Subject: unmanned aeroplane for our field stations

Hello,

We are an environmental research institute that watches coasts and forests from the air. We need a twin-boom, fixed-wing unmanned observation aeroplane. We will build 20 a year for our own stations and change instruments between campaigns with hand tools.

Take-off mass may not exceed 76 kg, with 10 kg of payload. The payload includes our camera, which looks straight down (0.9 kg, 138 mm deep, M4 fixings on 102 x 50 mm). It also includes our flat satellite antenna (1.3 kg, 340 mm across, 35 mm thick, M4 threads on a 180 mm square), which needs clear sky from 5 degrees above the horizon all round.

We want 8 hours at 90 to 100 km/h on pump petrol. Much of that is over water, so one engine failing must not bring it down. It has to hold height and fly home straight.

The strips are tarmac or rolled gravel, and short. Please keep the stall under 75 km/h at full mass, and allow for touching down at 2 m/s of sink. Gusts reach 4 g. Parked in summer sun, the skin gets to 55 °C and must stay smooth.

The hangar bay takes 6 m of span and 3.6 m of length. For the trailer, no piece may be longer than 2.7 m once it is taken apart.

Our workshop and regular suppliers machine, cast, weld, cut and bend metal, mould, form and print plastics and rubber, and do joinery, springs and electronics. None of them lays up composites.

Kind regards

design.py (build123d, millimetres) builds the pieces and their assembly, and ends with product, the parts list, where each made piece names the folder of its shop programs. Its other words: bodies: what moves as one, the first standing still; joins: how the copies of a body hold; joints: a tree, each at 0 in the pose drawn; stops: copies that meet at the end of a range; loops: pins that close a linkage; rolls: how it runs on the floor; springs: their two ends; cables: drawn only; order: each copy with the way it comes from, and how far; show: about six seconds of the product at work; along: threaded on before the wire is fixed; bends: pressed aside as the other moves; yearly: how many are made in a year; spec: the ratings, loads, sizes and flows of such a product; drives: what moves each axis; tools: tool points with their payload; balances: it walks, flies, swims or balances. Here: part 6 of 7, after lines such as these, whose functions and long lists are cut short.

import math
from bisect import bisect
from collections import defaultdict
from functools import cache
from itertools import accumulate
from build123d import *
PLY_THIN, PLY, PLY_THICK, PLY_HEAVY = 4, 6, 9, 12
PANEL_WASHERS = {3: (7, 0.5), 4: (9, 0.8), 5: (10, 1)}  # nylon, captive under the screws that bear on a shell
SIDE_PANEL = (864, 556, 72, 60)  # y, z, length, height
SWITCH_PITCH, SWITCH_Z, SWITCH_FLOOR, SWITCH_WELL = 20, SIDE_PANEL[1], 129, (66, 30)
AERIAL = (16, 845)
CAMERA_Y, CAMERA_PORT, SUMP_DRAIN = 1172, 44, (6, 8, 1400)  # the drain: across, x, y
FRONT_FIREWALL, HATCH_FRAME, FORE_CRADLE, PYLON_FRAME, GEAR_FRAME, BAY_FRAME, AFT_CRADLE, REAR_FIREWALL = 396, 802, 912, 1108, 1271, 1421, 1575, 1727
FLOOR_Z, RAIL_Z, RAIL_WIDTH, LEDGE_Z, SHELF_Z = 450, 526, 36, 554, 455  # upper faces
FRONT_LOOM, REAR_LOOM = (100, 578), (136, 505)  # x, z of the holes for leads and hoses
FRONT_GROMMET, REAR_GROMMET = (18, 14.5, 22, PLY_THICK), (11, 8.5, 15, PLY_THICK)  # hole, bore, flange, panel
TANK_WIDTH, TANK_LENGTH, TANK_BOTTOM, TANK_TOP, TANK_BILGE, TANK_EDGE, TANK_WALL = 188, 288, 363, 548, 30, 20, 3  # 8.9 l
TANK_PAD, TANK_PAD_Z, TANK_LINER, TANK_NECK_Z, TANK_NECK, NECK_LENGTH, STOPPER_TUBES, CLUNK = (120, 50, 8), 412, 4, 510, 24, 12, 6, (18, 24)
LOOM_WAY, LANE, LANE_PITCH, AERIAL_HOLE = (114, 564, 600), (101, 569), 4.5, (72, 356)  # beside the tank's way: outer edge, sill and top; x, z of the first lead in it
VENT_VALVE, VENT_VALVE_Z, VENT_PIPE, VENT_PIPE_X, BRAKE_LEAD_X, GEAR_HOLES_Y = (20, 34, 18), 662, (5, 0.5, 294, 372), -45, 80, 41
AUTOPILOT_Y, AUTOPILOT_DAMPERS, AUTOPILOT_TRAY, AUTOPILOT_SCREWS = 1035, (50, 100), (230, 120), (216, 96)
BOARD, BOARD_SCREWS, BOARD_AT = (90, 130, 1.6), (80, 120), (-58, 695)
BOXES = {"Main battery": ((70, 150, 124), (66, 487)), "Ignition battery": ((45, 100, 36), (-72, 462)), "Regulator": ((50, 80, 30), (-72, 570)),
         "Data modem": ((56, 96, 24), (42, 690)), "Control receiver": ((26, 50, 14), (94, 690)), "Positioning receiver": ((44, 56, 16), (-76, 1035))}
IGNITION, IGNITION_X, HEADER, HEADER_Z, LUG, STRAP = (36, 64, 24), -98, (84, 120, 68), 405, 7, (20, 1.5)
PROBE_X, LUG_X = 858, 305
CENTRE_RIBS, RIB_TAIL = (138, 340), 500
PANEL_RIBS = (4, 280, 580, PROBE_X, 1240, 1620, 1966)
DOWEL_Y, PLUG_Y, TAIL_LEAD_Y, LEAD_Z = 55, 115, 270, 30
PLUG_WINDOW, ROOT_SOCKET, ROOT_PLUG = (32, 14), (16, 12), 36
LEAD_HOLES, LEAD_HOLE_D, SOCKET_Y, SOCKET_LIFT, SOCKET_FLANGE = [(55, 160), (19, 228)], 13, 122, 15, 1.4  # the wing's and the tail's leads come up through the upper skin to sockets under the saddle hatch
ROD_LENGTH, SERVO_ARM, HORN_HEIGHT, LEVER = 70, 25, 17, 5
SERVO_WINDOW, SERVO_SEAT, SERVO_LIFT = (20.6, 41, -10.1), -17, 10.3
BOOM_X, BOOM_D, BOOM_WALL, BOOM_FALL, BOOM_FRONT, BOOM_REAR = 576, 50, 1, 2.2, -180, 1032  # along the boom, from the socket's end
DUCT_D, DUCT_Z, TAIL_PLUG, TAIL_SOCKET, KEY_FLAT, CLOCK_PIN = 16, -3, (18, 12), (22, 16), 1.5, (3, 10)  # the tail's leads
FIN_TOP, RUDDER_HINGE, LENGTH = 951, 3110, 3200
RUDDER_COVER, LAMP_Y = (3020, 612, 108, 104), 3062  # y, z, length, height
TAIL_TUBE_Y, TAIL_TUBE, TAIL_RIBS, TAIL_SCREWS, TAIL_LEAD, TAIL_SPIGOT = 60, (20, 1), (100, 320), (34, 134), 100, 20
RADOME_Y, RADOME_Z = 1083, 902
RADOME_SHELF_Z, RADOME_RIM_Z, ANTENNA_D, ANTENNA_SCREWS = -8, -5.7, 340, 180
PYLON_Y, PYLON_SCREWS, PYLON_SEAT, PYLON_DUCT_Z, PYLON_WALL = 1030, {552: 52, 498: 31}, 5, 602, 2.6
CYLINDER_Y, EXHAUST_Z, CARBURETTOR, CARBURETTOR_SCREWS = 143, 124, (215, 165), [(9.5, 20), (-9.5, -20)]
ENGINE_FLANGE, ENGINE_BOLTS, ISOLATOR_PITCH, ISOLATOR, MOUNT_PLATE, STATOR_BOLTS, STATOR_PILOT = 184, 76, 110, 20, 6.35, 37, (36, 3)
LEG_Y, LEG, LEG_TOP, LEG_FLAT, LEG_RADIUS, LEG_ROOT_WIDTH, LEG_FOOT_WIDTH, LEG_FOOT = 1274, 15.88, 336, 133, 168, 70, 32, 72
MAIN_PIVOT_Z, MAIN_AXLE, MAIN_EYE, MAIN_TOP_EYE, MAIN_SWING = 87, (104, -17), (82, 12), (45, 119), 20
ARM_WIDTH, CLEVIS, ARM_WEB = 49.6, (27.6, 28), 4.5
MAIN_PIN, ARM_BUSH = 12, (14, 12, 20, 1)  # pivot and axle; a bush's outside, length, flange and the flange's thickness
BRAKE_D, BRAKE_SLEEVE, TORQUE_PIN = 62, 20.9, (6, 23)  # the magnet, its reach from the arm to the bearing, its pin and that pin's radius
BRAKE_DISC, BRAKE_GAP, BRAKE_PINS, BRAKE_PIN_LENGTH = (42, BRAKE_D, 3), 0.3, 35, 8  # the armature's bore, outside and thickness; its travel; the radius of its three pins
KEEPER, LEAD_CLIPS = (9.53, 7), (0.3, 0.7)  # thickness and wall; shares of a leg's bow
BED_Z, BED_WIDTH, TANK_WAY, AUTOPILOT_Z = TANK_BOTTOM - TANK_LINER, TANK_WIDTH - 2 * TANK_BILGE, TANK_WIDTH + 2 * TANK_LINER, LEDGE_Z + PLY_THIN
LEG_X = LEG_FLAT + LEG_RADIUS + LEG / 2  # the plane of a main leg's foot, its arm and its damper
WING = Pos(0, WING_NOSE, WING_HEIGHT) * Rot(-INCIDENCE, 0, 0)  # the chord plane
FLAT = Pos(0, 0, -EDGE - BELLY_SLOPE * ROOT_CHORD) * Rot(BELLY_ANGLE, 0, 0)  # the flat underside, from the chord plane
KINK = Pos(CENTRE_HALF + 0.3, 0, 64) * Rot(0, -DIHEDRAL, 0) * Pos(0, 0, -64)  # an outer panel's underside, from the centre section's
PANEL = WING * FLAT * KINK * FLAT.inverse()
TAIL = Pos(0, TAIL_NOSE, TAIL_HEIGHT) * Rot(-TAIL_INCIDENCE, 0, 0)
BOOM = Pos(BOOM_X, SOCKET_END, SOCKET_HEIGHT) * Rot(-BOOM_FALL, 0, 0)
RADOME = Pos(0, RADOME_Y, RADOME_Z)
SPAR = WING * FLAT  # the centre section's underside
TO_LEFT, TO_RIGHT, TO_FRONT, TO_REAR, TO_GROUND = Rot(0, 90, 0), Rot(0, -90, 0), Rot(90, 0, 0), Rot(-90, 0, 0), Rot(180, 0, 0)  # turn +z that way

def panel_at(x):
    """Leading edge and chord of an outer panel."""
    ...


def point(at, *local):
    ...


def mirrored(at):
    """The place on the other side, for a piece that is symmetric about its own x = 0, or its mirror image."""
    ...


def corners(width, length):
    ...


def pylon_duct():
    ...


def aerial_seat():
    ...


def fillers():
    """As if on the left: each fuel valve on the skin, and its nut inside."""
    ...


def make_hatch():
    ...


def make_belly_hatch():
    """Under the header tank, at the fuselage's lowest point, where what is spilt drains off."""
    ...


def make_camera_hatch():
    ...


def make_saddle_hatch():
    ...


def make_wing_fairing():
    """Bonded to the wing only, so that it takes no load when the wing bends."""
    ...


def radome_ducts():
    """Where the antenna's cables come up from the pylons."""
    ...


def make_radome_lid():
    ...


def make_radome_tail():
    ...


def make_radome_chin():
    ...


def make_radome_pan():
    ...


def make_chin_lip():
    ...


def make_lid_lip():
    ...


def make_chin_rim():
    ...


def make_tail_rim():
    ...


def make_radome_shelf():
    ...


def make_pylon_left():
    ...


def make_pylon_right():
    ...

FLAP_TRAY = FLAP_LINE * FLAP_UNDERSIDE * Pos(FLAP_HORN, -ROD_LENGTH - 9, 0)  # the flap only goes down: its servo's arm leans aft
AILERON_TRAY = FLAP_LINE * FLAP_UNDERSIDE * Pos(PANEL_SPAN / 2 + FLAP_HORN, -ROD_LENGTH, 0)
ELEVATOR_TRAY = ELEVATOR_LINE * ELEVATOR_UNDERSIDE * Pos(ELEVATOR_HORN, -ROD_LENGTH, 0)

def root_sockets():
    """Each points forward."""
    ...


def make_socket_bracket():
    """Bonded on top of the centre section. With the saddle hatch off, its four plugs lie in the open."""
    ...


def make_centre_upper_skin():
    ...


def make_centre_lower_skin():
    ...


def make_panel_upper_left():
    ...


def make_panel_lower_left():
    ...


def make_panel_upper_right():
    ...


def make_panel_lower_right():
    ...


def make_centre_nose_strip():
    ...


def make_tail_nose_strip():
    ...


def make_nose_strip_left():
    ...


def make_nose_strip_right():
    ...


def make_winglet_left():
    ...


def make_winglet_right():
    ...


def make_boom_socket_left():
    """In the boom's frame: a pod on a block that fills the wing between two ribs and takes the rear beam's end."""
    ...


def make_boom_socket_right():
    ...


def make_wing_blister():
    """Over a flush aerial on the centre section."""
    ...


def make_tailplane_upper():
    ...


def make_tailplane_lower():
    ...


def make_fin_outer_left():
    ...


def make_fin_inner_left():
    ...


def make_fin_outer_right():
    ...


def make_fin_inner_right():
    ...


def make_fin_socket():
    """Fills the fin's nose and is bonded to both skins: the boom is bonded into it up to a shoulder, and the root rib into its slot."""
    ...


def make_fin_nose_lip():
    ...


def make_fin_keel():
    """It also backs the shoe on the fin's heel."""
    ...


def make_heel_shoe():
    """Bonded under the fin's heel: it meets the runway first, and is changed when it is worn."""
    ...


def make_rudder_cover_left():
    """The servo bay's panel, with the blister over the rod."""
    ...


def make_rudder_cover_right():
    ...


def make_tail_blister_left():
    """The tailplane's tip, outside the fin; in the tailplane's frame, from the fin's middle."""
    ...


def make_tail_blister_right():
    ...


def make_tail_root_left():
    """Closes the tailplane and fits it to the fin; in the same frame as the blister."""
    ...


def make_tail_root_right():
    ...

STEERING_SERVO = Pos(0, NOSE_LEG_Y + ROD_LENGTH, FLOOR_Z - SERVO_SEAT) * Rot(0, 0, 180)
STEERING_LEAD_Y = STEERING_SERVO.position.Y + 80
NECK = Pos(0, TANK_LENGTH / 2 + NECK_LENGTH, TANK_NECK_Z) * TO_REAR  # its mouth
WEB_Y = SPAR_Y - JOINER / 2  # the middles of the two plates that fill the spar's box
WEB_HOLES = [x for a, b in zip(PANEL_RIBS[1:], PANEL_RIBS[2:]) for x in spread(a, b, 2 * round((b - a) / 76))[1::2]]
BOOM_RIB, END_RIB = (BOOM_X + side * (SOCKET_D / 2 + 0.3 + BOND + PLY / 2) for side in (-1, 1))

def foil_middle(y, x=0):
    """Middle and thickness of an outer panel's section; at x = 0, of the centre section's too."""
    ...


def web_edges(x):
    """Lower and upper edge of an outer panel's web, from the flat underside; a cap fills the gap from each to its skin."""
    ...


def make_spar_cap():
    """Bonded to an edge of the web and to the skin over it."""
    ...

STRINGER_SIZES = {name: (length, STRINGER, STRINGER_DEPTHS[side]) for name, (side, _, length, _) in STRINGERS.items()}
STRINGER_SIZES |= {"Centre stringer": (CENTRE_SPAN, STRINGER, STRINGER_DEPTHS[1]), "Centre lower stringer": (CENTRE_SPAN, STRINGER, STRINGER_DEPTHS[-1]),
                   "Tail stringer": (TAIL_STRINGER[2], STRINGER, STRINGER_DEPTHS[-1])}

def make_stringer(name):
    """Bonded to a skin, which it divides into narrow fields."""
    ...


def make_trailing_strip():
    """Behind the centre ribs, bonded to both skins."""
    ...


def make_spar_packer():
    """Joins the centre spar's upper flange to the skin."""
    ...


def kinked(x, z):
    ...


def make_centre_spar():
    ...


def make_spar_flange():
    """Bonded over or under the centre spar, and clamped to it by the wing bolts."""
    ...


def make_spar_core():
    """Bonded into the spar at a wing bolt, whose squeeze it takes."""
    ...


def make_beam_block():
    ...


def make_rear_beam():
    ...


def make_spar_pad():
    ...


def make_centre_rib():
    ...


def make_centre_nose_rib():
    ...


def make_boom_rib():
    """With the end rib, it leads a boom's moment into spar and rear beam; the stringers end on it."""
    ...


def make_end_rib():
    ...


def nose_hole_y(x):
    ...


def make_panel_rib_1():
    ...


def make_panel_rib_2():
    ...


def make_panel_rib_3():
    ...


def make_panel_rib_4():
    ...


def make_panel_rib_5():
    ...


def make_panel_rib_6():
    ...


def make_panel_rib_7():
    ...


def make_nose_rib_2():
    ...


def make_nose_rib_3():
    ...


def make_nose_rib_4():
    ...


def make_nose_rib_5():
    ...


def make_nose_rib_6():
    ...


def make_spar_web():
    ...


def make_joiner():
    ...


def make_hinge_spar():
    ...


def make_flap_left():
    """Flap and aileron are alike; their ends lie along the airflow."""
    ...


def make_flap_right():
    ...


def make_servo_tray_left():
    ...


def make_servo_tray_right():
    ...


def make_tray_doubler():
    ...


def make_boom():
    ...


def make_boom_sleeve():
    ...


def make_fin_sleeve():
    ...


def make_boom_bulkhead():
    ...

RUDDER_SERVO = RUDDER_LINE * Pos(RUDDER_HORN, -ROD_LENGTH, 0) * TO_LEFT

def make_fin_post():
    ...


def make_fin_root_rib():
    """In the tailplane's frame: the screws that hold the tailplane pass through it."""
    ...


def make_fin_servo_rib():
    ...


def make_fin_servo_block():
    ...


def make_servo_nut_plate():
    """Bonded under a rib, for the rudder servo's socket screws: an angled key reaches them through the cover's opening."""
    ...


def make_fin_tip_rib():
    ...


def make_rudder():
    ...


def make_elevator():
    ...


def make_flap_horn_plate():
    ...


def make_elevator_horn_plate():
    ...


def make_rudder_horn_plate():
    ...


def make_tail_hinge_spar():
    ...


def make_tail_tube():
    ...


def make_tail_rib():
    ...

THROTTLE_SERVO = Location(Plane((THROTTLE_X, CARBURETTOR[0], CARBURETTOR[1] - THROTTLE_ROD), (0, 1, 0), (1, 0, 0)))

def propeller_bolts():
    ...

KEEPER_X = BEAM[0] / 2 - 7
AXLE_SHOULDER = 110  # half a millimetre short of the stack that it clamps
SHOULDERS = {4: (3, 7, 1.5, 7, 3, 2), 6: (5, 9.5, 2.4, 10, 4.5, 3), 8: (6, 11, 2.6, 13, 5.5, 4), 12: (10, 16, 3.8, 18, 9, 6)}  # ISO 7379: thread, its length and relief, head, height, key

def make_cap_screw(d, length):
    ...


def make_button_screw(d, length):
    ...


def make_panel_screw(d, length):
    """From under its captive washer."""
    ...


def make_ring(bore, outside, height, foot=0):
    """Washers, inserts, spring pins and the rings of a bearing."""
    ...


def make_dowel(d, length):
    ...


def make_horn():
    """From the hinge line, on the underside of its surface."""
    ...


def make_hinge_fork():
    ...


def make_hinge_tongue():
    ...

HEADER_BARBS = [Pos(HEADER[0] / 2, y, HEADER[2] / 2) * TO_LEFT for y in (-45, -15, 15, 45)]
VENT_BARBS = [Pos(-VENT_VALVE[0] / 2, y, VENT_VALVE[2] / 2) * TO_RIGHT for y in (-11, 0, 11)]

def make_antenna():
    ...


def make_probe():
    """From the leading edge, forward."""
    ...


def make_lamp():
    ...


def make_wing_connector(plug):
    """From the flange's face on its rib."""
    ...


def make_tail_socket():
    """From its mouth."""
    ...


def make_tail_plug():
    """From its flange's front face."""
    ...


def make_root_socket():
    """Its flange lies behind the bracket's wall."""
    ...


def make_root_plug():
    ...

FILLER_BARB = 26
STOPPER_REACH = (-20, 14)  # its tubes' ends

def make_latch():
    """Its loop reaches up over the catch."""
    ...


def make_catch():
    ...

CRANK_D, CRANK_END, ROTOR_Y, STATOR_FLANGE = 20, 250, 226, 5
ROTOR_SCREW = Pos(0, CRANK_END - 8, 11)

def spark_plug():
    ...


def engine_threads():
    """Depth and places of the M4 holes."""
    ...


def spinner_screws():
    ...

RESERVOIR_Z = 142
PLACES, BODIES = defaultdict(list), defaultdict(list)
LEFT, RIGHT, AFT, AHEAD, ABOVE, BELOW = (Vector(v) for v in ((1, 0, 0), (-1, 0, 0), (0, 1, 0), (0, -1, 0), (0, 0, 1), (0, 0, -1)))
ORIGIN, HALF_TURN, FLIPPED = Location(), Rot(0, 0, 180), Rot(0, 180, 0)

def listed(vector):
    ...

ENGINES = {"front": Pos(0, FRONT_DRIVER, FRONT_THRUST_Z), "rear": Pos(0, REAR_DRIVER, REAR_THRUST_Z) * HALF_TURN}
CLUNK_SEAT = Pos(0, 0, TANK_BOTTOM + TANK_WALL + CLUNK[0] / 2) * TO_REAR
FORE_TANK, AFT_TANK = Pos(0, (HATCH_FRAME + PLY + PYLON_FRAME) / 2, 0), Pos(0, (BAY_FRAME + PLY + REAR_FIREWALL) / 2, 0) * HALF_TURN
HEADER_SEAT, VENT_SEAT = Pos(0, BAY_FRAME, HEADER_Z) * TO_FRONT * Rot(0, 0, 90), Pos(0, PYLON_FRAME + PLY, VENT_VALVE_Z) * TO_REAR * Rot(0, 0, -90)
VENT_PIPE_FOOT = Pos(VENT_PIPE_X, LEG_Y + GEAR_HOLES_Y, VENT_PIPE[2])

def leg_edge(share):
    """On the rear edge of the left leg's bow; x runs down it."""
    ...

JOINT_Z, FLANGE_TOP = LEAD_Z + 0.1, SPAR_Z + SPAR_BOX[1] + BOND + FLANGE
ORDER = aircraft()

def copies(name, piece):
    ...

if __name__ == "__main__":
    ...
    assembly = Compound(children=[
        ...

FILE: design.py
        *copies("Centre spar", make_centre_spar()),  # Centre spar
        *copies("Spar core", make_spar_core()),  # Spar core
        *copies("Spar flange", make_spar_flange()),  # Spar flange
        *copies("Centre nose rib", make_centre_nose_rib()),  # Centre nose rib
        *copies("Centre rib", make_centre_rib()),  # Centre rib
        *copies("Boom rib", make_boom_rib()),  # Boom rib
        *copies("Rear beam", make_rear_beam()),  # Rear beam
        *copies("Beam block", make_beam_block()),  # Beam block
        *copies("End rib", make_end_rib()),  # End rib
        *copies("Wing socket", make_wing_connector(False)),  # Wing socket
        *copies("Centre stringer", make_stringer("Centre stringer")),  # Centre stringer
        *copies("Centre lower stringer", make_stringer("Centre lower stringer")),  # Centre lower stringer
        *copies("Trailing strip", make_trailing_strip()),  # Trailing strip
        *copies("Spar packer", make_spar_packer()),  # Spar packer
        *copies("Centre lower skin", make_centre_lower_skin()),  # Centre lower skin
        *copies("Centre nose strip", make_centre_nose_strip()),  # Centre nose strip
        *copies("Spar pad", make_spar_pad()),  # Spar pad
        *copies("Root socket", make_root_socket()),  # Root socket
        *copies("Boom socket left", make_boom_socket_left()),  # Boom socket left
        *copies("Boom socket right", make_boom_socket_right()),  # Boom socket right
        *copies("Tail socket", make_tail_socket()),  # Tail socket
        *copies("Centre upper skin", make_centre_upper_skin()),  # Centre upper skin
        *copies("Socket bracket", make_socket_bracket()),  # Socket bracket
        *copies("Wing blister", make_wing_blister()),  # Wing blister
        *copies("Wing fairing", make_wing_fairing()),  # Wing fairing
        *copies("Cap screw M8x70", make_cap_screw(8, 70)),  # Cap screw M8x70
        *copies("Cap screw M8x50", make_cap_screw(8, 50)),  # Cap screw M8x50
        *copies("Root plug", make_root_plug()),  # Root plug
        *copies("Tail tube", make_tail_tube()),  # Tail tube
        *copies("Tail rib", make_tail_rib()),  # Tail rib
        *copies("Tail stringer", make_stringer("Tail stringer")),  # Tail stringer
        *copies("Tail hinge spar", make_tail_hinge_spar()),  # Tail hinge spar
        *copies("Tailplane lower", make_tailplane_lower()),  # Tailplane lower
        *copies("Tail nose strip", make_tail_nose_strip()),  # Tail nose strip
        *copies("Tray doubler", make_tray_doubler()),  # Tray doubler
        *copies("Tailplane upper", make_tailplane_upper()),  # Tailplane upper
        *copies("Tail root left", make_tail_root_left()),  # Tail root left
        *copies("Insert M4", make_ring(4, 5, 8, -8)),  # Insert M4
        *copies("Tail root right", make_tail_root_right()),  # Tail root right
        *copies("Elevator", make_elevator()),  # Elevator
        *copies("Hinge fork", make_hinge_fork()),  # Hinge fork
        *copies("Hinge tongue", make_hinge_tongue()),  # Hinge tongue
        *copies("Horn", make_horn()),  # Horn
        *copies("Elevator horn plate", make_elevator_horn_plate()),  # Elevator horn plate
        *copies("Rudder horn plate", make_rudder_horn_plate()),  # Rudder horn plate
        *copies("Flap horn plate", make_flap_horn_plate()),  # Flap horn plate
        *copies("Button screw M3x16", make_button_screw(3, 16)),  # Button screw M3x16
        *copies("Button screw M3x20", make_button_screw(3, 20)),  # Button screw M3x20
        *copies("Button screw M3x25", make_button_screw(3, 25)),  # Button screw M3x25
        *copies("Servo tray left", make_servo_tray_left()),  # Servo tray left
        *copies("Fin inner left", make_fin_inner_left()),  # Fin inner left
        *copies("Fin socket", make_fin_socket()),  # Fin socket
        *copies("Fin nose lip", make_fin_nose_lip()),  # Fin nose lip
        *copies("Fin keel", make_fin_keel()),  # Fin keel
        *copies("Fin post", make_fin_post()),  # Fin post
        *copies("Fin root rib", make_fin_root_rib()),  # Fin root rib
        *copies("Fin servo rib", make_fin_servo_rib()),  # Fin servo rib
        *copies("Fin servo block", make_fin_servo_block()),  # Fin servo block
        *copies("Fin tip rib", make_fin_tip_rib()),  # Fin tip rib
        *copies("Servo nut plate", make_servo_nut_plate()),  # Servo nut plate
        *copies("Button screw M3x12", make_button_screw(3, 12)),  # Button screw M3x12
        *copies("Fin outer left", make_fin_outer_left()),  # Fin outer left
        *copies("Heel shoe", make_heel_shoe()),  # Heel shoe
        *copies("Lamp", make_lamp()),  # Lamp
        *copies("Rudder", make_rudder()),  # Rudder
        *copies("Rudder cover left", make_rudder_cover_left()),  # Rudder cover left
        *copies("Boom", make_boom()),  # Boom
        *copies("Boom sleeve", make_boom_sleeve()),  # Boom sleeve
        *copies("Fin sleeve", make_fin_sleeve()),  # Fin sleeve
        *copies("Boom bulkhead", make_boom_bulkhead()),  # Boom bulkhead
        *copies("Clock pin", make_dowel(*CLOCK_PIN)),  # Clock pin
        *copies("Tail plug", make_tail_plug()),  # Tail plug
        *copies("Panel screw M5x12", make_panel_screw(5, 12)),  # Panel screw M5x12
        *copies("Button screw M5x12", make_button_screw(5, 12)),  # Button screw M5x12
        *copies("Tail blister left", make_tail_blister_left()),  # Tail blister left
        *copies("Cap screw M4x70", make_cap_screw(4, 70)),  # Cap screw M4x70
        *copies("Fin inner right", make_fin_inner_right()),  # Fin inner right
        *copies("Fin outer right", make_fin_outer_right()),  # Fin outer right
        *copies("Rudder cover right", make_rudder_cover_right()),  # Rudder cover right
        *copies("Tail blister right", make_tail_blister_right()),  # Tail blister right
        *copies("Spar web", make_spar_web()),  # Spar web
        *copies("Spar cap", make_spar_cap()),  # Spar cap
        *copies("Panel rib 1", make_panel_rib_1()),  # Panel rib 1
        *copies("Panel rib 2", make_panel_rib_2()),  # Panel rib 2
        *copies("Panel rib 3", make_panel_rib_3()),  # Panel rib 3
        *copies("Panel rib 4", make_panel_rib_4()),  # Panel rib 4
        *copies("Panel rib 5", make_panel_rib_5()),  # Panel rib 5
        *copies("Panel rib 6", make_panel_rib_6()),  # Panel rib 6
        *copies("Panel rib 7", make_panel_rib_7()),  # Panel rib 7
        *copies("Nose rib 2", make_nose_rib_2()),  # Nose rib 2
        *copies("Nose rib 3", make_nose_rib_3()),  # Nose rib 3
        *copies("Nose rib 4", make_nose_rib_4()),  # Nose rib 4
        *copies("Nose rib 5", make_nose_rib_5()),  # Nose rib 5
        *copies("Nose rib 6", make_nose_rib_6()),  # Nose rib 6
        *copies("Stringer", make_stringer("Stringer")),  # Stringer
        *copies("Long stringer", make_stringer("Long stringer")),  # Long stringer
        *copies("Lower stringer", make_stringer("Lower stringer")),  # Lower stringer
        *copies("Long lower stringer", make_stringer("Long lower stringer")),  # Long lower stringer
        *copies("Middle stringer", make_stringer("Middle stringer")),  # Middle stringer
        *copies("Tip stringer", make_stringer("Tip stringer")),  # Tip stringer
        *copies("Root stringer", make_stringer("Root stringer")),  # Root stringer
        *copies("Flap stringer", make_stringer("Flap stringer")),  # Flap stringer
        *copies("Joiner", make_joiner()),  # Joiner
        *copies("Wing plug", make_wing_connector(True)),  # Wing plug
        *copies("Dowel", make_dowel(8, 30)),  # Dowel
        *copies("Hinge spar", make_hinge_spar()),  # Hinge spar
        *copies("Panel lower left", make_panel_lower_left()),  # Panel lower left
        *copies("Nose strip left", make_nose_strip_left()),  # Nose strip left
        *copies("Panel upper left", make_panel_upper_left()),  # Panel upper left
        *copies("Air data probe", make_probe()),  # Air data probe
        *copies("Winglet left", make_winglet_left()),  # Winglet left
        *copies("Flap left", make_flap_left()),  # Flap left
        *copies("Panel lower right", make_panel_lower_right()),  # Panel lower right

        *copies("Nose strip right", make_nose_strip_right()),  # Nose strip right
        *copies("Panel upper right", make_panel_upper_right()),  # Panel upper right
        *copies("Winglet right", make_winglet_right()),  # Winglet right
        *copies("Flap right", make_flap_right()),  # Flap right
        *copies("Servo tray right", make_servo_tray_right()),  # Servo tray right
        *copies("Pylon left", make_pylon_left()),  # Pylon left
        *copies("Panel screw M5x16", make_panel_screw(5, 16)),  # Panel screw M5x16
        *copies("Button screw M5x16", make_button_screw(5, 16)),  # Button screw M5x16
        *copies("Pylon right", make_pylon_right()),  # Pylon right
        *copies("Radome shelf", make_radome_shelf()),  # Radome shelf
        *copies("Satellite antenna", make_antenna()),  # Satellite antenna
        *copies("Radome pan", make_radome_pan()),  # Radome pan
        *copies("Chin lip", make_chin_lip()),  # Chin lip
        *copies("Tail rim", make_tail_rim()),  # Tail rim
        *copies("Radome tail", make_radome_tail()),  # Radome tail
        *copies("Radome lid", make_radome_lid()),  # Radome lid
        *copies("Chin rim", make_chin_rim()),  # Chin rim
        *copies("Radome chin", make_radome_chin()),  # Radome chin
        *copies("Lid lip", make_lid_lip()),  # Lid lip
        *copies("Panel screw M4x10", make_panel_screw(4, 10)),  # Panel screw M4x10
        *copies("Saddle hatch", make_saddle_hatch()),  # Saddle hatch
        *copies("Hatch", make_hatch()),  # Hatch
        *copies("Catch", make_catch()),  # Catch
        *copies("Panel screw M3x8", make_panel_screw(3, 8)),  # Panel screw M3x8
        *copies("Latch", make_latch()),  # Latch
        *copies("Camera hatch", make_camera_hatch()),  # Camera hatch
        *copies("Belly hatch", make_belly_hatch()),  # Belly hatch
    ])


# ---------------------------------------------------------------- Product

WHITE, BRIGHT, DARK = "#e4e4e8 paint", "aluminium", "#2b2d33 paint"
MADE = {
    # What petrol can reach is of PET, and of PP where it is also warm
    ("PET", WHITE): ["Fuselage left", "Fuselage right", "Hatch", "Belly hatch", "Camera hatch"],
    ("PET", "white plastic"): ["Keel strip", "Rear keel strip", "Spine strip"],
    ("PP", "#e4e4e8 plastic"): ["Front cowl", "Rear cowl"],
    ("PC", WHITE): ["Radome lid", "Radome tail", "Radome pan", "Centre upper skin", "Centre lower skin", "Panel upper left", "Panel lower left", "Panel upper right", "Panel lower right",
                    "Tailplane upper", "Tailplane lower", "Fin outer left", "Fin inner left", "Fin outer right", "Fin inner right", "Radome chin", "Wing fairing"],
    ("PC", "white plastic"): ["Centre nose strip", "Nose strip left", "Nose strip right", "Tail nose strip"],
    ("ASA", WHITE): ["Saddle hatch", "Switch box", "Pylon left", "Pylon right", "Servo tray left", "Servo tray right"],
    ("PA12", WHITE): ["Side panel", "Wing blister", "Rudder cover left", "Rudder cover right", "Tail blister left", "Tail blister right", "Tail root left", "Tail root right",
                      "Winglet left", "Winglet right", "Boom socket left", "Boom socket right"],
    ("PA12", "white plastic"): ["Chin lip", "Lid lip", "Fin socket", "Fin nose lip", "Fin keel", "Heel shoe", "Socket bracket", "Hatch lug left", "Hatch lug right"],
    ("plywood", "plywood"): ["Front firewall", "Rear firewall", "Hatch frame", "Fore cradle", "Pylon frame", "Gear frame", "Bay frame", "Aft cradle", "Nose floor", "Rail", "Equipment tray",
                             "Tank bed", "Tray ledge", "Autopilot tray", "Payload shelf", "Gear plate", "Wing saddle", "Radome shelf", "Spar pad", "Centre rib", "Centre nose rib", "End rib", "Tray doubler", "Tail rib", "Fin root rib",
                             "Fin servo rib", "Fin servo block", "Boom bulkhead", "Boom rib", "Chin rim", "Tail rim",
                             *(name for name in PLACES if name.startswith(("Panel rib", "Nose rib")))],
    ("plywood", WHITE): ["Fin post", "Fin tip rib"],
    ("spruce", "spruce"): ["Longeron", *STRINGER_SIZES, "Trailing strip", "Spar packer"],
    ("spruce", WHITE): ["Hinge spar", "Tail hinge spar"],
    ("cedar", WHITE): ["Flap left", "Flap right", "Elevator", "Rudder"],
    ("aluminium 7075-T6", BRIGHT): ["Spar flange", "Spar web", "Spar cap", "Joiner", "Gear rail", "Gear beam", "Leg keeper", "Nose strut", "Fork plate"],
    ("aluminium 7075-T6", DARK): ["Main leg", "Damper horn"],
    ("aluminium 7075-T6", "#55575b paint"): ["Trailing arm"],
    ("aluminium 6061-T6", "#33363f paint"): ["Boom"],
    ("aluminium 6061-T6", WHITE): ["Flap horn plate", "Elevator horn plate", "Rudder horn plate"],
    ("aluminium 6061-T6", BRIGHT): ["Centre spar", "Spar core", "Rear beam", "Beam block", "Vent pipe", "Servo nut plate", "Tail tube", "Boom sleeve", "Fin sleeve", "Fixing tab", "Latch tab", "Pylon backing", "Payload tray", "Mount plate", "Engine standoff", "Propeller washer",
                                    "Damper collar", "Steering arm", "Bearing block", "Nose hub", "Main hub", "Bearing spacer", "Nose wheel spacer", "Axle spacer"],
    ("aluminium 5052-H32", BRIGHT): ["Throttle bracket"],
    ("aluminium 5052-H32", "#1c1c1e paint"): ["Cylinder baffle"],
    ("alloy steel 42CrMo4", "zinc steel"): ["Nose stem", "Link pin"],
    ("phosphor bronze", "phosphor bronze"): ["Pivot bush"],
    ("stainless steel 304", "stainless steel"): ["Exhaust pipe", "Exhaust flange", "Brake spring"],
    ("spring steel", "#2380c4 paint"): ["Nose spring", "Main spring"],
    ("HDPE", "#ecebe0 plastic"): ["Tank"],
    ("foam", "#3a3a3a plastic"): ["Tank pad", "Tank mat", "Cradle liner"],
    ("FR4", "green"): ["Distribution board"],
}
STANDARD = {"Tapping screw": "TAPPING 2.9x9.5", "Countersunk screw": "ISO10642 M3x8", "Set screw": "ISO4026 M4x6", "Clock pin": "ISO2338 3x10",
            "Dowel": "ISO2338 8x30", "Horn dowel": "ISO2338 8x24", "Insert M4": "INSERT M4x8", "Pivot set screw": "ISO4026 M4x8",
            **{f"{kind} bearing {ring} ring": f"BEARING {size}" for kind, size in (("Nose", 6000), ("Main", 6201)) for ring in ("inner", "outer")}}
STANDARD |= {name: f"{norm} {name.split()[-1]}" for kind, norm in (("Cap screw", "ISO4762"), ("Button screw", "ISO7380"), ("Washer", "ISO7089"), ("Lock nut", "ISO7040"))
             for name in PLACES if name.startswith(kind)}
PITCH = {3: 0.5, 4: 0.7, 5: 0.8, 6: 1, 8: 1.25, 10: 1.5, 16: 1}


def threads(d, depth, places, male=False, pitch=None):
    """Threads that run down each place's z."""
    return [{"male": male, "d": d, "pitch": pitch or PITCH[d], "from": listed(at.position), "to": listed(point(at, 0, 0, -depth))} for at in places]


def unit(name, material, finish, grams, tapped=None):
    return {"bought": name, "material": material, "finish": finish, "grams": grams, **({"threads": tapped} if tapped else {})}


def shoulder_screw(d, length, grams):
    thread, reach, relief = SHOULDERS[d][:3]
    return unit(f"shoulder screw {d} x {length}, M{thread}, {'ISO 7379, ' * (d > 4)}12.9", "alloy steel 12.9", "blackened steel", grams, threads(thread, reach - relief, [Pos(0, 0, -relief)], True))


def panel_screw(d, length, grams):
    return unit(f"button-head panel screw M{d} x {length}, A2, with nylon patch and captive nylon washer", "stainless steel 304", "stainless steel", grams, threads(d, length - PANEL_WASHERS[d][1], [ORIGIN], True))


def grommet(size, grams):
    hole, bore, _, panel = size
    return unit(f"rubber grommet {hole} x {bore}, {panel} mm panel", "rubber NBR", "black rubber", grams) | {"flexible": True}


SERVO = "digital servo 12 V, 3.2 N m rated, 4 N m stall, 300 deg/s, steel gears 300:1, sealed, 40 x 20 case"
ENGINE = "four-stroke petrol motor, piston engine 56 cc, 4 kW at 7500 rpm, with Hall pickup"
GENERATOR = "brushless outrunner generator 64 mm, 200 W, 12 mm bore, flange with 36 mm pilot"
CARB = "diaphragm carburettor with pump, 16 mm, two-bolt flange, with throttle lever"
HINGE = "pinned hinge point 4 x 48, nylon"
BRAKE = "electromagnetic wheel brake 62 mm, 12 V 0.7 A, 4 N m, with torque pin and floating armature"
BLACK, STEEL, ALUMINIUM = "black plastic", "zinc steel", "aluminium 6061-T6"
LEVER_THREAD = threads(3, LEVER, [Pos(0, SERVO_ARM, 0)])
BOUGHT = {
    "Engine": unit(ENGINE, "aluminium A356", "#9a9da0 paint", 2050, [thread for depth, places in engine_threads() for thread in threads(4, depth, places)]),
    "Crankshaft": unit(ENGINE, "alloy steel 42CrMo4", "steel", 720, threads(5, 21, [Pos(x, 0, z) * TO_FRONT for x, z in propeller_bolts()])),
    "Carburettor": unit(CARB, "aluminium A356", BRIGHT, 140),
    "Throttle lever": unit(CARB, "mild steel S235", STEEL, 12, LEVER_THREAD),
    "Plug cap": unit("screened spark plug cap for M10 x 1 plug", "silicone", "black rubber", 14),
    "Ignition unit": unit("electronic ignition unit 12 V 0.5 A, screened", "aluminium A380", BRIGHT, 105),
    "Generator stator": unit(GENERATOR, "electrical steel M270-35A", "copper", 270),
    "Generator rotor": unit(GENERATOR, "mild steel S235", "blackened steel", 190, threads(4, 5, [ROTOR_SCREW])),
    "Tractor propeller": unit("two-blade beech propeller 23 x 10, tractor", "beech", "#c8622e paint", 170),
    "Pusher propeller": unit("two-blade beech propeller 23 x 10, pusher", "beech", "#d9823c paint", 170),
    "Spinner": unit("polished aluminium spinner cone 88 mm", ALUMINIUM, "chrome", 90),
    "Spinner backplate": unit("spinner backplate 88 mm, 10 mm bore", ALUMINIUM, BRIGHT, 70, threads(3, 7.5, [at * Pos(0, 0, -2.4) for at in spinner_screws()])),
    "Engine isolator": unit("rubber buffer mount 20 x 20 M6, one stud and one tapped hole", "rubber", "black rubber", 18, threads(6, 7, [Pos(0, 0, ISOLATOR)]) + threads(6, 10, [ORIGIN], True)),
    "Exhaust gasket": unit("exhaust gasket 16 mm, two holes 32 apart, annealed copper", "copper", "copper", 3),
    "Exhaust screw": unit("cap screw M4 x 12, A2, head drilled for locking wire", "stainless steel 304", "stainless steel", 1.9, threads(4, 12, [ORIGIN], True)),
    "Exhaust wrap": unit("silica-fibre exhaust wrap 25 x 1.5, for 1000 C, ends tied with locking wire", "fabric", "#e6e2d8 plastic", 12),
    "Instrument damper": unit("rubber buffer mount 15 x 15 M4, two tapped holes", "rubber", "black rubber", 7, threads(4, 5.6, [Pos(0, 0, 15), TO_GROUND])),
    "Header tank": unit("header tank 0.6 l with air trap and felt filter, four barbs", "HDPE", "#ecebe0 plastic", 150),
    "Tank stopper": unit("expanding tank stopper 24 mm with feed and vent tubes", "rubber FKM", "black rubber", 35),
    "Clunk": unit("felt-filter clunk 18 x 24 for 3 mm hose", "brass C360", "brass", 22),
    "Vent valve": unit("float vent valve with roll-over ball and overflow port, three barbs, FKM seals", "acetal (POM)", BLACK, 18),
    "Fuel valve": unit("self-closing fuel coupling, M10 x 1 bulkhead, FKM seals", ALUMINIUM, BRIGHT, 5, threads(10, 12, [ORIGIN], True, 1)),
    "Valve nut": unit("panel nut M10 x 1", ALUMINIUM, BRIGHT, 1, threads(10, 3, [Pos(0, 0, 3)], pitch=1)),
    "Servo": unit(SERVO, ALUMINIUM, BLACK, 62),
    "Servo arm": unit(SERVO, ALUMINIUM, "#b02a24 paint", 5, LEVER_THREAD),
    "Push rod": unit("M3 push rod with two rod ends, 70 between eyes, 4 mm bores", "stainless steel 304", "stainless steel", 7),
    "Throttle rod": unit("M3 push rod with two rod ends, 85 between eyes, 4 mm bores", "stainless steel 304", "stainless steel", 8),
    "Rod pin": shoulder_screw(4, 6, 1.7),
    **{f"Shoulder screw {d}x{length}": shoulder_screw(d, length, grams) for d, length, grams in ((6, 20, 8.2), (8, 25, 17), (8, 50, 27), (12, 50, 69))},
    "Main axle": shoulder_screw(MAIN_PIN, AXLE_SHOULDER, 122),
    "Arm bush": unit("flanged dry bush 12 x 14 x 12, steel-backed PTFE, ISO 3547", "mild steel", "steel", 4.5),
    "Brake pin": shoulder_screw(4, BRAKE_PIN_LENGTH, 1.9),
    **{f"Panel screw M{d}x{length}": panel_screw(d, length, grams) for d, length, grams in ((3, 8, 0.6), (4, 8, 1.2), (4, 10, 1.4), (5, 12, 2.6), (5, 16, 3.1))},
    "Brake magnet": unit(BRAKE, "mild steel S235", "blackened steel", 185),
    "Brake disc": unit(BRAKE, "mild steel S235", "steel", 42),
    "Lead clip": unit("bond-on cable clip 22 x 8, for 3 mm cable", "PA6", BLACK, 1),
    "Bump rubber": unit("bump rubber 15 x 18 for a 6 mm damper rod", "rubber", "black rubber", 3),
    "Front grommet": grommet(FRONT_GROMMET, 2),
    "Rear grommet": grommet(REAR_GROMMET, 1),
    "Horn": unit("control horn 17 high, four-screw base, eye tapped M3", ALUMINIUM, WHITE, 6, threads(3, LEVER, [Pos(LEVER / 2, 0, -HORN_HEIGHT) * TO_LEFT])),
    "Hinge fork": unit(HINGE, "PA6", "white plastic", 0.5),
    "Hinge tongue": unit(HINGE, "PA6", "white plastic", 0.4),
    "Nose tyre": unit("foam-filled rubber tyre 100 x 26 for a 58 rim", "rubber", "black rubber", 95),
    "Main tyre": unit("foam-filled rubber tyre 140 x 30 for an 88 rim", "rubber", "black rubber", 210),
    "Nose damper": unit("oil damper for a coil spring, 167 long, 15 stroke", ALUMINIUM, BRIGHT, 70, threads(6, 8, [Pos(0, 9, RESERVOIR_Z) * TO_REAR])),
    "Nose damper rod": unit("oil damper for a coil spring, 167 long, 15 stroke", "stainless steel 420", "chrome", 12, threads(6, 10, [Pos(0, 0, 20)], True)),
    "Main damper": unit("oil damper for a coil spring, 113 long, 29 stroke", ALUMINIUM, BRIGHT, 50),
    "Main damper rod": unit("oil damper for a coil spring, 113 long, 29 stroke", "stainless steel 420", "chrome", 12, threads(6, 10, [Pos(0, 0, 20)], True)),
    "Nose damper eye": unit("damper eye M6 with spring cup, 10 mm bore", ALUMINIUM, BRIGHT, 16, threads(6, 11, [Pos(0, 0, 20)])),
    "Main damper eye": unit("damper eye M6 with spring cup, 8 mm bore", ALUMINIUM, BRIGHT, 11, threads(6, 11, [Pos(0, 0, 20)])),
    "Damper reservoir": unit("piggyback damper reservoir 18 x 64, M6", ALUMINIUM, "black paint", 30, threads(6, 7, [Pos(0, 9, RESERVOIR_Z) * TO_REAR], True)),
    "Stem bush": unit("dry-running steering bush 16 x 18 x 12 with 24 mm flange", "PA6-GF30", "#55585c plastic", 1.2),
    "Spring pin": unit("roll pin 4 x 24, slotted, spring steel", "spring steel", "blackened steel", 1.4),
    "Door magnet": unit("neodymium disc magnet 8 x 1, N45", "neodymium", "steel", 0.4),
    "Box magnet": unit("neodymium disc magnet 8 x 3, N45", "neodymium", "steel", 1.1),
    "Tee nut M4": unit("tee nut M4 x 6, four prongs, steel", "mild steel", STEEL, 1.6, threads(4, 6, [Pos(0, 0, 0.9)])),
    "Tee nut M6": unit("tee nut M6 x 12, four prongs, steel", "mild steel", STEEL, 4.4, threads(6, 12, [Pos(0, 0, 1.3)])),
    "Tee nut M6x9": unit("tee nut M6 x 9, four prongs, steel", "mild steel", STEEL, 4, threads(6, 9, [Pos(0, 0, 1.3)])),
    "Tee nut M8": unit("tee nut M8 x 11, four prongs, steel", "mild steel", STEEL, 6.1, threads(8, 11, [Pos(0, 0, 1.5)])),
    "Board standoff": unit("brass board pillar M3 x 10, tapped through", "brass C360", "brass", 1.6, threads(3, 10, [Pos(0, 0, 10)])),
    "Latch": unit("over-centre hatch latch, 44 long", "stainless steel 304", "stainless steel", 8),
    "Catch": unit("catch for an over-centre latch, tapped M3", "stainless steel 304", "stainless steel", 4, threads(3, 6, [TO_GROUND])),
    "Switch": unit("miniature toggle switch, four poles of 28 V 5 A each, M6 x 0.75 bush", "PA6-GF30", "steel", 10, threads(6, 8, [Pos(0, 0, 5)], True, 0.75)),
    "Switch nut": unit("panel nut M6 x 0.75", "brass C360", "steel", 0.4, threads(6, 1.6, [Pos(0, 0, 1.6)], pitch=0.75)),
    "Main battery": unit("LiFePO4 pack 12.8 V 24 Ah, 50 A, with protection board and thermistor", "ABS", "#24488c plastic", 2700),
    "Ignition battery": unit("LiFePO4 pack 12.8 V 3 Ah with protection board and thermistor", "ABS", "#24488c plastic", 340),
    "Main battery strap": unit("hook-and-loop strap 20 x 450", "fabric", BLACK, 9),
    "Ignition battery strap": unit("hook-and-loop strap 20 x 220", "fabric", BLACK, 4),
    "Tank strap": unit("polyester hook-and-loop cinch strap 25 x 900, 600 N", "fabric", BLACK, 18),
    "Regulator": unit("three-phase rectifier and regulator 14 V 25 A", "aluminium A380", "black paint", 230),
    "Autopilot": unit("autopilot with inertial and air-data sensors, 14 outputs, 12 V 4 W", ALUMINIUM, "#b02a24 paint", 220),
    "Positioning receiver": unit("satellite positioning receiver with compass 5 V 0.5 W", "ABS", BLACK, 45),
    "Data modem": unit("data modem 12 V 8 W", ALUMINIUM, BRIGHT, 160),
    "Control receiver": unit("manual-control receiver 5 V 0.5 W", "ABS", BLACK, 18),
    "Camera": unit("survey camera with lens 12 V 10 W", ALUMINIUM, "black paint", 900),
    "Satellite antenna": unit("flat steered satellite antenna 340 mm, 12 V 30 W", "PC", "#c9c9c0 plastic", 1300,
                              threads(4, 9, [Pos(x, y, 0) * TO_GROUND for x, y in corners(ANTENNA_SCREWS, ANTENNA_SCREWS)])),
    "Aerial": unit("whip aerial 60 mm, bulkhead", "brass C360", BLACK, 9),
    "Air data probe": unit("pitot stub with pressure sensor 5 V", ALUMINIUM, BRIGHT, 8),
    "Lamp": unit("LED position lamp 12 V 1 W, 6 mm", "PC", "white plastic", 2),
    "Wing socket": unit("keyed blind-mate socket, 12 ways, 7 A", "PBT-GF30", BLACK, 12),
    "Wing plug": unit("keyed blind-mate plug, 12 ways, 7 A", "PBT-GF30", BLACK, 12),
    "Tail socket": unit("keyed round blind-mate socket with floating insert, 8 ways, 5 A", "PBT-GF30", BLACK, 7),
    "Tail plug": unit("keyed round blind-mate plug, 8 ways, 5 A", "PBT-GF30", BLACK, 6),
    "Root socket": unit("keyed round panel socket M16, 12 ways, 5 A", "PBT-GF30", BLACK, 7, threads(16, ROOT_SOCKET[1] - 1, [Pos(0, 0, ROOT_SOCKET[1])], True)),
    "Root plug": unit("keyed round cable plug M16, 12 ways, 5 A", "PBT-GF30", BLACK, 12, threads(16, ROOT_SOCKET[1] - 3, [Pos(0, 0, ROOT_SOCKET[1])])),
}
PIECES = {name: {"folder": name.lower().replace(" ", "_"), "material": material, "finish": finish} for (material, finish), names in MADE.items() for name in names}
PIECES |= {name: {"bought": norm} for name, norm in STANDARD.items()} | BOUGHT

CABLES = []
LEAD, POWER_LEAD, SCREENED = "black rubber", "#a82420 plastic", "#55585c plastic"
# The middle of each socket on the board, x and forward
SOCKETS = {"battery": (-31, 51), "regulator": (-31, 39), "master": (-37, 28), "5 V": (-36, 13), "signals": (9, 17), "left brake": (7, -14), "right brake": (7, -22), "ignition battery": (-28, -56),
           "front switch": (-37, -39), "front ignition": (-27, -39), "rear switch": (-18, -39), "rear ignition": (-8, -39)}
UNIT_SOCKETS = ["camera", "antenna", "autopilot", "modem", "lamps"]
SERVO_SOCKETS = ["left aileron", "left flap", "left rudder", "elevator", "right rudder", "right flap", "right aileron", "front throttle", "rear throttle", "nose steering"]
SOCKETS |= {name: (33, 7.2 * (k - 7)) for k, name in enumerate(UNIT_SOCKETS + SERVO_SOCKETS)}
BOARD_TOP = RAIL_Z + PLY_THIN + 10 + BOARD[2]


def cable(d, finish, *way_points, ends_on="airframe"):
    """Straight runs, with bends of a little over three diameters between them."""
    spots = [Vector(spot) for spot in way_points]
    headings = [(b - a).normalized() for a, b in zip(spots, spots[1:])]
    through = [("airframe", spots[0], headings[0])]
    for corner, before, after in zip(spots[1:], headings, headings[1:]):
        reach = 3.2 * d * math.tan(math.radians(before.get_angle(after)) / 2)
        through += [("airframe", corner - before * reach, before), ("airframe", corner + after * reach, after)] * (reach > 0.1)
    if ends_on != "airframe":  # the last bend moves with the end
        through[-2:] = [(ends_on, *rest) for _, *rest in through[-2:]]
    CABLES.append({"d": d, "finish": finish, "through": [[body, [round(c, 2) for c in spot], listed(heading)] for body, spot, heading in [*through, (ends_on, spots[-1], headings[-1])]]})


def run(at, *spots):
    return [point(at, *spot) for spot in spots]


def rise(x, y, z, top):
    return [(x, y, z), (x, y, top)]


def from_board(socket, top):
    x, forward = SOCKETS[socket]
    return rise(BOARD_AT[0] + x, BOARD_AT[1] - forward, BOARD_TOP + (16 if socket in ("battery", "regulator") else 7), top)


def from_box(piece, floor, top, x=0):
    (_, length, height), (middle, y) = BOXES[piece]
    return rise(middle + x, y + length / 4, floor + height + 4, top)


def to_autopilot(x, across, z):
    """These leads come out with the two trays."""
    return [(across, HATCH_FRAME - 12, z), (across, FORE_CRADLE + 40, z), *rise(x, AUTOPILOT_Y + 20.5, AUTOPILOT_Z + 47, z)[::-1]]


def lane(side, number):
    """x, z of a place in the loom: three abreast, from the bottom up."""
    return side * (LANE[0] + LANE_PITCH * (number % 3)), LANE[1] + LANE_PITCH * (number // 3)


def trunk(side, number):
    """Through three frames, beside the way that the fore tank comes out."""
    x, z = lane(side, number)
    return [(x, HATCH_FRAME - 14, z), (x, PYLON_FRAME + 18, z)]


def under_wing(side, number, x, low):
    return [*trunk(side, number), (side * x, PYLON_FRAME + 44, low)]


def to_servo(seat, lead_in=12):
    return run(seat, (0, -30.3 - lead_in, -39), (0, -30.3, -39))


def through_front(side, dx=0, dz=0):
    return [(side * FRONT_LOOM[0] + dx, y, FRONT_LOOM[1] + dz) for y in (FRONT_FIREWALL + 30, FRONT_FIREWALL - 14)]


def through_rear(side, dz):
    x, z = REAR_LOOM
    return [(side * x, y, z + dz) for y in (BAY_FRAME - 30, REAR_FIREWALL + 24)]


def to_rear(side, number, x, dz):
    return [*under_wing(side, number, x, REAR_LOOM[1] + dz), (side * x, GEAR_FRAME + 30, REAR_LOOM[1] + dz), *through_rear(side, dz)]


def wire_fuselage():
    tray, front, rear = RAIL_Z + PLY_THIN, ENGINES["front"], ENGINES["rear"]
    stator_y, stator_rim = ENGINE_FLANGE + STATOR_FLANGE / 2, STATOR_BOLTS + 5
    cable(6, POWER_LEAD, *from_box("Main battery", FLOOR_Z, 604), *from_board("battery", 604)[::-1])
    cable(3, POWER_LEAD, *from_box("Ignition battery", FLOOR_Z, 568), *from_board("ignition battery", 568)[::-1])
    cable(6, POWER_LEAD, *from_box("Regulator", FLOOR_Z, 590), *from_board("regulator", 590)[::-1])
    cable(4, SCREENED, *from_box("Regulator", FLOOR_Z, FRONT_LOOM[1] - 4, -5.5), *through_front(-1, 0, -4), *run(front, (-66, 255, 44), (-64, stator_y, 0), (-stator_rim, stator_y, 0)))
    for k, socket in enumerate(("front switch", "master", "rear switch")):
        (x, z), y = lane(1, 3 * k + 3), SIDE_PANEL[0] + (k - 1) * SWITCH_PITCH
        cable(2.5, POWER_LEAD, *from_board(socket, z), (x, HATCH_FRAME - 14, z), (x, y, z), (x, y, SWITCH_Z), (SWITCH_FLOOR - 18, y, SWITCH_Z))
    cable(2.5, POWER_LEAD, *from_board("front ignition", 582), *through_front(-1, 4, 4), *run(front, (IGNITION_X, 252, 70), (IGNITION_X, 252, 18), (IGNITION_X, 266, 18)))
    cable(2.5, POWER_LEAD, *from_board("rear ignition", 588), *to_rear(1, 4, 78, 2.8), *run(rear, (-126, 250, -10), (IGNITION_X, 250, 14), (IGNITION_X, 266, 14)))
    cable(2.5, LEAD, *from_board("front throttle", 582), *through_front(-1, -4, 4), *run(front, (-60, 248, 66), (-17, 248, 40)), *to_servo(front * THROTTLE_SERVO))
    cable(2.5, LEAD, *from_board("rear throttle", 590), *to_rear(-1, 4, 72, 0), *run(rear, (70, 258, 0), (-17, 256, 34)), *to_servo(rear * THROTTLE_SERVO))
    for at in ENGINES.values():
        cable(4, SCREENED, *run(at * spark_plug(), (0, 5, 30), (0, 28, 30)), *run(at, (-62, 205, 96), (-80, 236, 16), (IGNITION_X - 4, 248, 16), (IGNITION_X - 4, 266, 16)))
        cable(2.5, SCREENED, *run(at, (-22, 58, 0), (-46, 58, 0), (-72, 170, 0), (IGNITION_X + 5, 240, 16), (IGNITION_X + 5, 266, 16)))  # Hall pickup
    cable(2.5, LEAD, *from_board("nose steering", 564), *rise(0, STEERING_LEAD_Y, 564, 428), *to_servo(STEERING_SERVO, 24))
    cable(5, SCREENED, *from_board("signals", 628), *to_autopilot(0, 0, 628))
    cable(2.5, POWER_LEAD, *from_board("autopilot", 620), *to_autopilot(-4, -8, 620))
    cable(2.5, POWER_LEAD, *from_board("modem", 570), *from_box("Data modem", tray, 570, -5)[::-1])
    cable(2.5, SCREENED, *from_box("Data modem", tray, 620), *to_autopilot(4, 8, 620))
    cable(3, POWER_LEAD, *from_board("5 V", 574), *from_box("Control receiver", tray, 574, -3)[::-1])
    cable(2.5, SCREENED, *from_box("Control receiver", tray, 616, 3), *to_autopilot(6.5, 16, 616))
    cable(2.5, SCREENED, *from_box("Positioning receiver", AUTOPILOT_Z, 616), *to_autopilot(-6.5, 0, 616)[2:])
    cable(2.5, LEAD, *from_box("Data modem", tray, 570, 5), *rise(AERIAL[0] + 4, 774, 570, AERIAL_HOLE[1]), *((AERIAL_HOLE[0], y, AERIAL_HOLE[1]) for y in (HATCH_FRAME - 12, HATCH_FRAME + 20)),
          (AERIAL_HOLE[0] - 14, AERIAL[1], 346), (*AERIAL, 346), point(aerial_seat(), 0, 0, -7))
    cable(3, LEAD, *from_board("camera", 602), *under_wing(-1, 1, 60, 510), *rise(-15, CAMERA_Y, SHELF_Z + 15, 510)[::-1])
    cable(3, SCREENED, *from_box("Data modem", tray, 602, -2.5), *under_wing(1, 1, 60, 510), *rise(15, CAMERA_Y, SHELF_Z + 15, 510)[::-1])  # video
    for side, start in ((-1, from_board("antenna", PYLON_DUCT_Z)), (1, from_box("Data modem", tray, PYLON_DUCT_Z, 2.5))):
        duct = point(RADOME * radome_ducts()[0], 0, 0, 0)
        x, z = lane(1, 18)
        way_up = [(x, HATCH_FRAME - 14, z), (x, PYLON_Y, z), *run(pylon_duct(), (0, 0, -16), (0, 0, 12)), (151, PYLON_Y, 660), duct, (duct.X - 3, PYLON_Y, RADOME_Z + RADOME_SHELF_Z)]
        cable(3, LEAD, *start, *((side * x, y, z) for x, y, z in way_up))


def wire_side(name, side):
    def here(*spots):
        return [(side * x, y, z) for x, y, z in spots]

    def to_root_plug(k, number, shift):
        """Up ahead of the wing, and in a bight over its nose, so that the plug can be pulled off."""
        at = WING * root_sockets()[k]
        return [*trunk(1, number), (80 - 14 * k + shift, PYLON_FRAME + 36, 646), *run(at, (shift, 0, ROOT_PLUG + 24), (shift, 0, ROOT_PLUG))]

    def from_root_socket(k, shift, z):
        (x, y), at = LEAD_HOLES[k], WING * root_sockets()[k]
        over = point(SPAR.inverse(), *at.position).Z
        return [point(at, shift, 0, -ROOT_SOCKET[1]), *run(SPAR, (x + shift, y, over), (x + shift, y, z))]

    def through_web(x):
        z = sum(web_edges(x)) / 2
        return run(SPAR * KINK, (x, WEB_Y - 22, z), (x, WEB_Y + 22, z))

    def nose_hole(x):
        y = nose_hole_y(x)
        return point(PANEL, x, y, foil_middle(y, x)[0])
    face = kinked(PANEL_RIBS[0] + PLY / 2, JOINT_Z - PLUG_WINDOW[1] / 2 - 3)[0] + 4
    for shift, socket in ((3, name + " flap"), (0, name + " aileron"), (-3, None)):  # the last brings the probe's reading to the autopilot
        inward = here(*to_root_plug(0, 20 if shift > 0 else 19, shift))
        cable(2.5, LEAD, *(from_board(socket, 592) + inward if socket else here(*rise(4, AUTOPILOT_Y + 23.5, AUTOPILOT_Z + 47, 622), (40, PYLON_FRAME + 18, 622)) + inward[2:]))
        cable(2.5, LEAD, *here(*from_root_socket(0, shift, JOINT_Z), *run(SPAR, (100, PLUG_Y + 2 * shift, JOINT_Z), (END_RIB - PLY / 2 - 4, PLUG_Y + 2 * shift, JOINT_Z))))
    starts = [run(SPAR, (face, PLUG_Y + dy, JOINT_Z), (face + 40, PLUG_Y + dy, JOINT_Z)) for dy in (6, 0, -6)]
    seats = [PANEL * tray * Pos(0, 0, SERVO_LIFT) * TO_LEFT for tray in (FLAP_TRAY, AILERON_TRAY)]
    cable(2.5, LEAD, *here(*starts[0], *(nose_hole(PANEL_RIBS[1]) + Vector(x, 4) for x in (-10, 10)), *through_web(WEB_HOLES[0]), point(seats[0], -13, -76, -39), *to_servo(seats[0])))
    cable(2.5, LEAD, *here(*starts[1], *map(nose_hole, PANEL_RIBS[1:5]), *through_web(WEB_HOLES[14]), *to_servo(seats[1])))
    probe = panel_at(PROBE_X)[0] + 18
    cable(2, LEAD, *here(*starts[2], *(nose_hole(x) + AHEAD * 4 for x in PANEL_RIBS[1:3]), *run(PANEL, (PROBE_X - 40, probe, 0), (PROBE_X - 2, probe, 0))))

    rib_z = point(FLAT.inverse(), 0, TAIL_LEAD_Y, foil_middle(TAIL_LEAD_Y)[0]).Z
    fin_at, tail = Pos(BOOM_X, 0, 0), Pos(BOOM_X, 0, 0) * TAIL
    ends = {name + " rudder": [point(fin_at, 0, 2900, 590), *to_servo(fin_at * RUDDER_SERVO)],
            "lamps": run(fin_at, (0, 2925, 580), (0, 2925, 640), (0, LAMP_Y, 900), (0, LAMP_Y, FIN_TOP - 8))}
    if side < 0:
        ends["elevator"] = [*run(tail, (-3, TAIL_LEAD - 24, 16), (-3, TAIL_LEAD, 16), (-6, TAIL_LEAD, 0)), *run(TAIL, (60, TAIL_LEAD, 0), (36, TAIL_LEAD - 16, -2))]
    for k, (socket, end) in enumerate(ends.items()):
        shift = 3 * (k - 1)
        across = run(SPAR, (CENTRE_RIBS[0] - 30, TAIL_LEAD_Y + shift, rib_z), (BOOM_RIB, TAIL_LEAD_Y + shift, rib_z))
        duct = run(BOOM, (shift, -304 + shift, DUCT_Z), (shift, BOOM_FRONT - TAIL_SOCKET[1] - 0.2, DUCT_Z))
        cable(2.5, LEAD, *from_board(socket, 596 + shift), *here(*to_root_plug(1, 15 + k, shift)))
        cable(2.5, LEAD, *here(*from_root_socket(1, shift, rib_z), *across, *duct))
        last = to_servo(TAIL * ELEVATOR_TRAY * Pos(0, 0, SERVO_LIFT) * TO_LEFT, 19) if socket == "elevator" else []
        cable(2.5, LEAD, *here(*run(BOOM, (shift, BOOM_FRONT + TAIL_PLUG[1], DUCT_Z), (shift, BOOM_REAR + 10, 10)), *end), *last)

    drop, axle = LEG_Y + GEAR_HOLES_Y, Pos(LEG_X + ARM_WIDTH / 2 + BRAKE_SLEEVE, LEG_Y + MAIN_AXLE[0], MAIN_PIVOT_Z + MAIN_AXLE[1])
    down = [*under_wing(1, 5, BRAKE_LEAD_X + 4, 515), *rise(BRAKE_LEAD_X, drop, 515, LEG_TOP), (KEEPER_X, drop + 8, LEG_TOP - 2)]
    along_leg = [spot for share in LEAD_CLIPS for spot in run(leg_edge(share), (-16, 3, 0), (16, 3, 0))]
    bight = [(LEG_X + 22, LEG_Y + 20, MAIN_PIVOT_Z + 104), (LEG_X + 40, LEG_Y + 20, MAIN_PIVOT_Z + 56), *run(axle, (0, -BRAKE_D - 30, 0), (0, -BRAKE_D / 2, 0))]
    cable(2.5, LEAD, *from_board(name + " brake", 594), *here(*down, *along_leg, *bight), ends_on=name + " suspension")

def pipe_fuel():
    """The tanks lie in series: air enters the aft one, whose fuel is drawn over into the fore one, and from there through the header to both carburettors.
    One valve in the right side fills and drains them by the same way, so the aft tank fills last and empties first; the other takes the overflow back to the bowser."""
    feed, vent = STOPPER_TUBES, -STOPPER_TUBES

    def tube(at, which, reach, end=1):
        return run(at * NECK, (0, which, STOPPER_REACH[end]), (0, which, STOPPER_REACH[end] + reach))

    def barb(k, height):
        return run(HEADER_SEAT * HEADER_BARBS[k], (0, 0, 8), (0, 0, height))

    def port(k, height):
        return run(VENT_SEAT * VENT_BARBS[k], (0, 0, 8), (0, 0, height))

    def carburettor(at):
        return run(at * Pos(0, *CARBURETTOR), (-5, 42, 17.5), (-5, 19, 17.5))
    amber, yellow, front, rear = "#b5562a plastic", "#c9a23c plastic", ENGINES["front"], ENGINES["rear"]
    for at in (FORE_TANK, AFT_TANK):
        cable(4, yellow, *tube(at, feed, -24, 0), *run(at * CLUNK_SEAT, (0, 0, 44), (0, 0, CLUNK[1] / 2 + 8)))  # pick-up
        riser = tube(at, vent, -20, 0)
        cable(4, yellow, *riser, (riser[1].X, riser[1].Y, TANK_TOP - TANK_WALL - 3))
    cable(4, yellow, *tube(AFT_TANK, feed, 50), *tube(FORE_TANK, vent, 30)[::-1])
    cable(4, yellow, *tube(FORE_TANK, feed, 70), *barb(1, 26)[::-1])
    cable(4, amber, *barb(3, 66), *under_wing(1, 2, 70, 522)[::-1], (FRONT_LOOM[0], 600, FRONT_LOOM[1] + 3), *through_front(1), *run(front, (66, 244, 124), (38, 246, 166)), *carburettor(front))
    cable(4, yellow, *barb(0, 24), (96, BAY_FRAME - 54, 497), *through_rear(1, -1.8), *run(rear, (-104, 222, 36), (-66, 222, 126), (-44, 246, 170)), *carburettor(rear))

    def from_port(k, z):
        """Down from the vent valve, past the fore tank's stopper, and aft through the gear frame."""
        x = -36 - 8 * k
        return [*port(k, 30), (x, PYLON_FRAME + 20, 580), (x, PYLON_FRAME + 20, z), (x, GEAR_FRAME + 24, z)]
    cable(4, yellow, *from_port(0, 526), *tube(AFT_TANK, vent, 40)[::-1])
    pipe_head = point(VENT_PIPE_FOOT, 0, 0, VENT_PIPE[3] - VENT_PIPE[2])
    cable(4, yellow, *from_port(1, 518)[:-1], (pipe_head.X, pipe_head.Y, 518), pipe_head)
    for (valve, _), end in zip(fillers(), (barb(2, 26), [Vector(spot) for spot in from_port(2, 490)])):
        barb_end, inward = run(mirrored(valve), (0, 0, -FILLER_BARB), (0, 0, -FILLER_BARB - 20))
        cable(4, yellow, *end, (inward.X, inward.Y, end[-1].Z + 4), inward, barb_end)
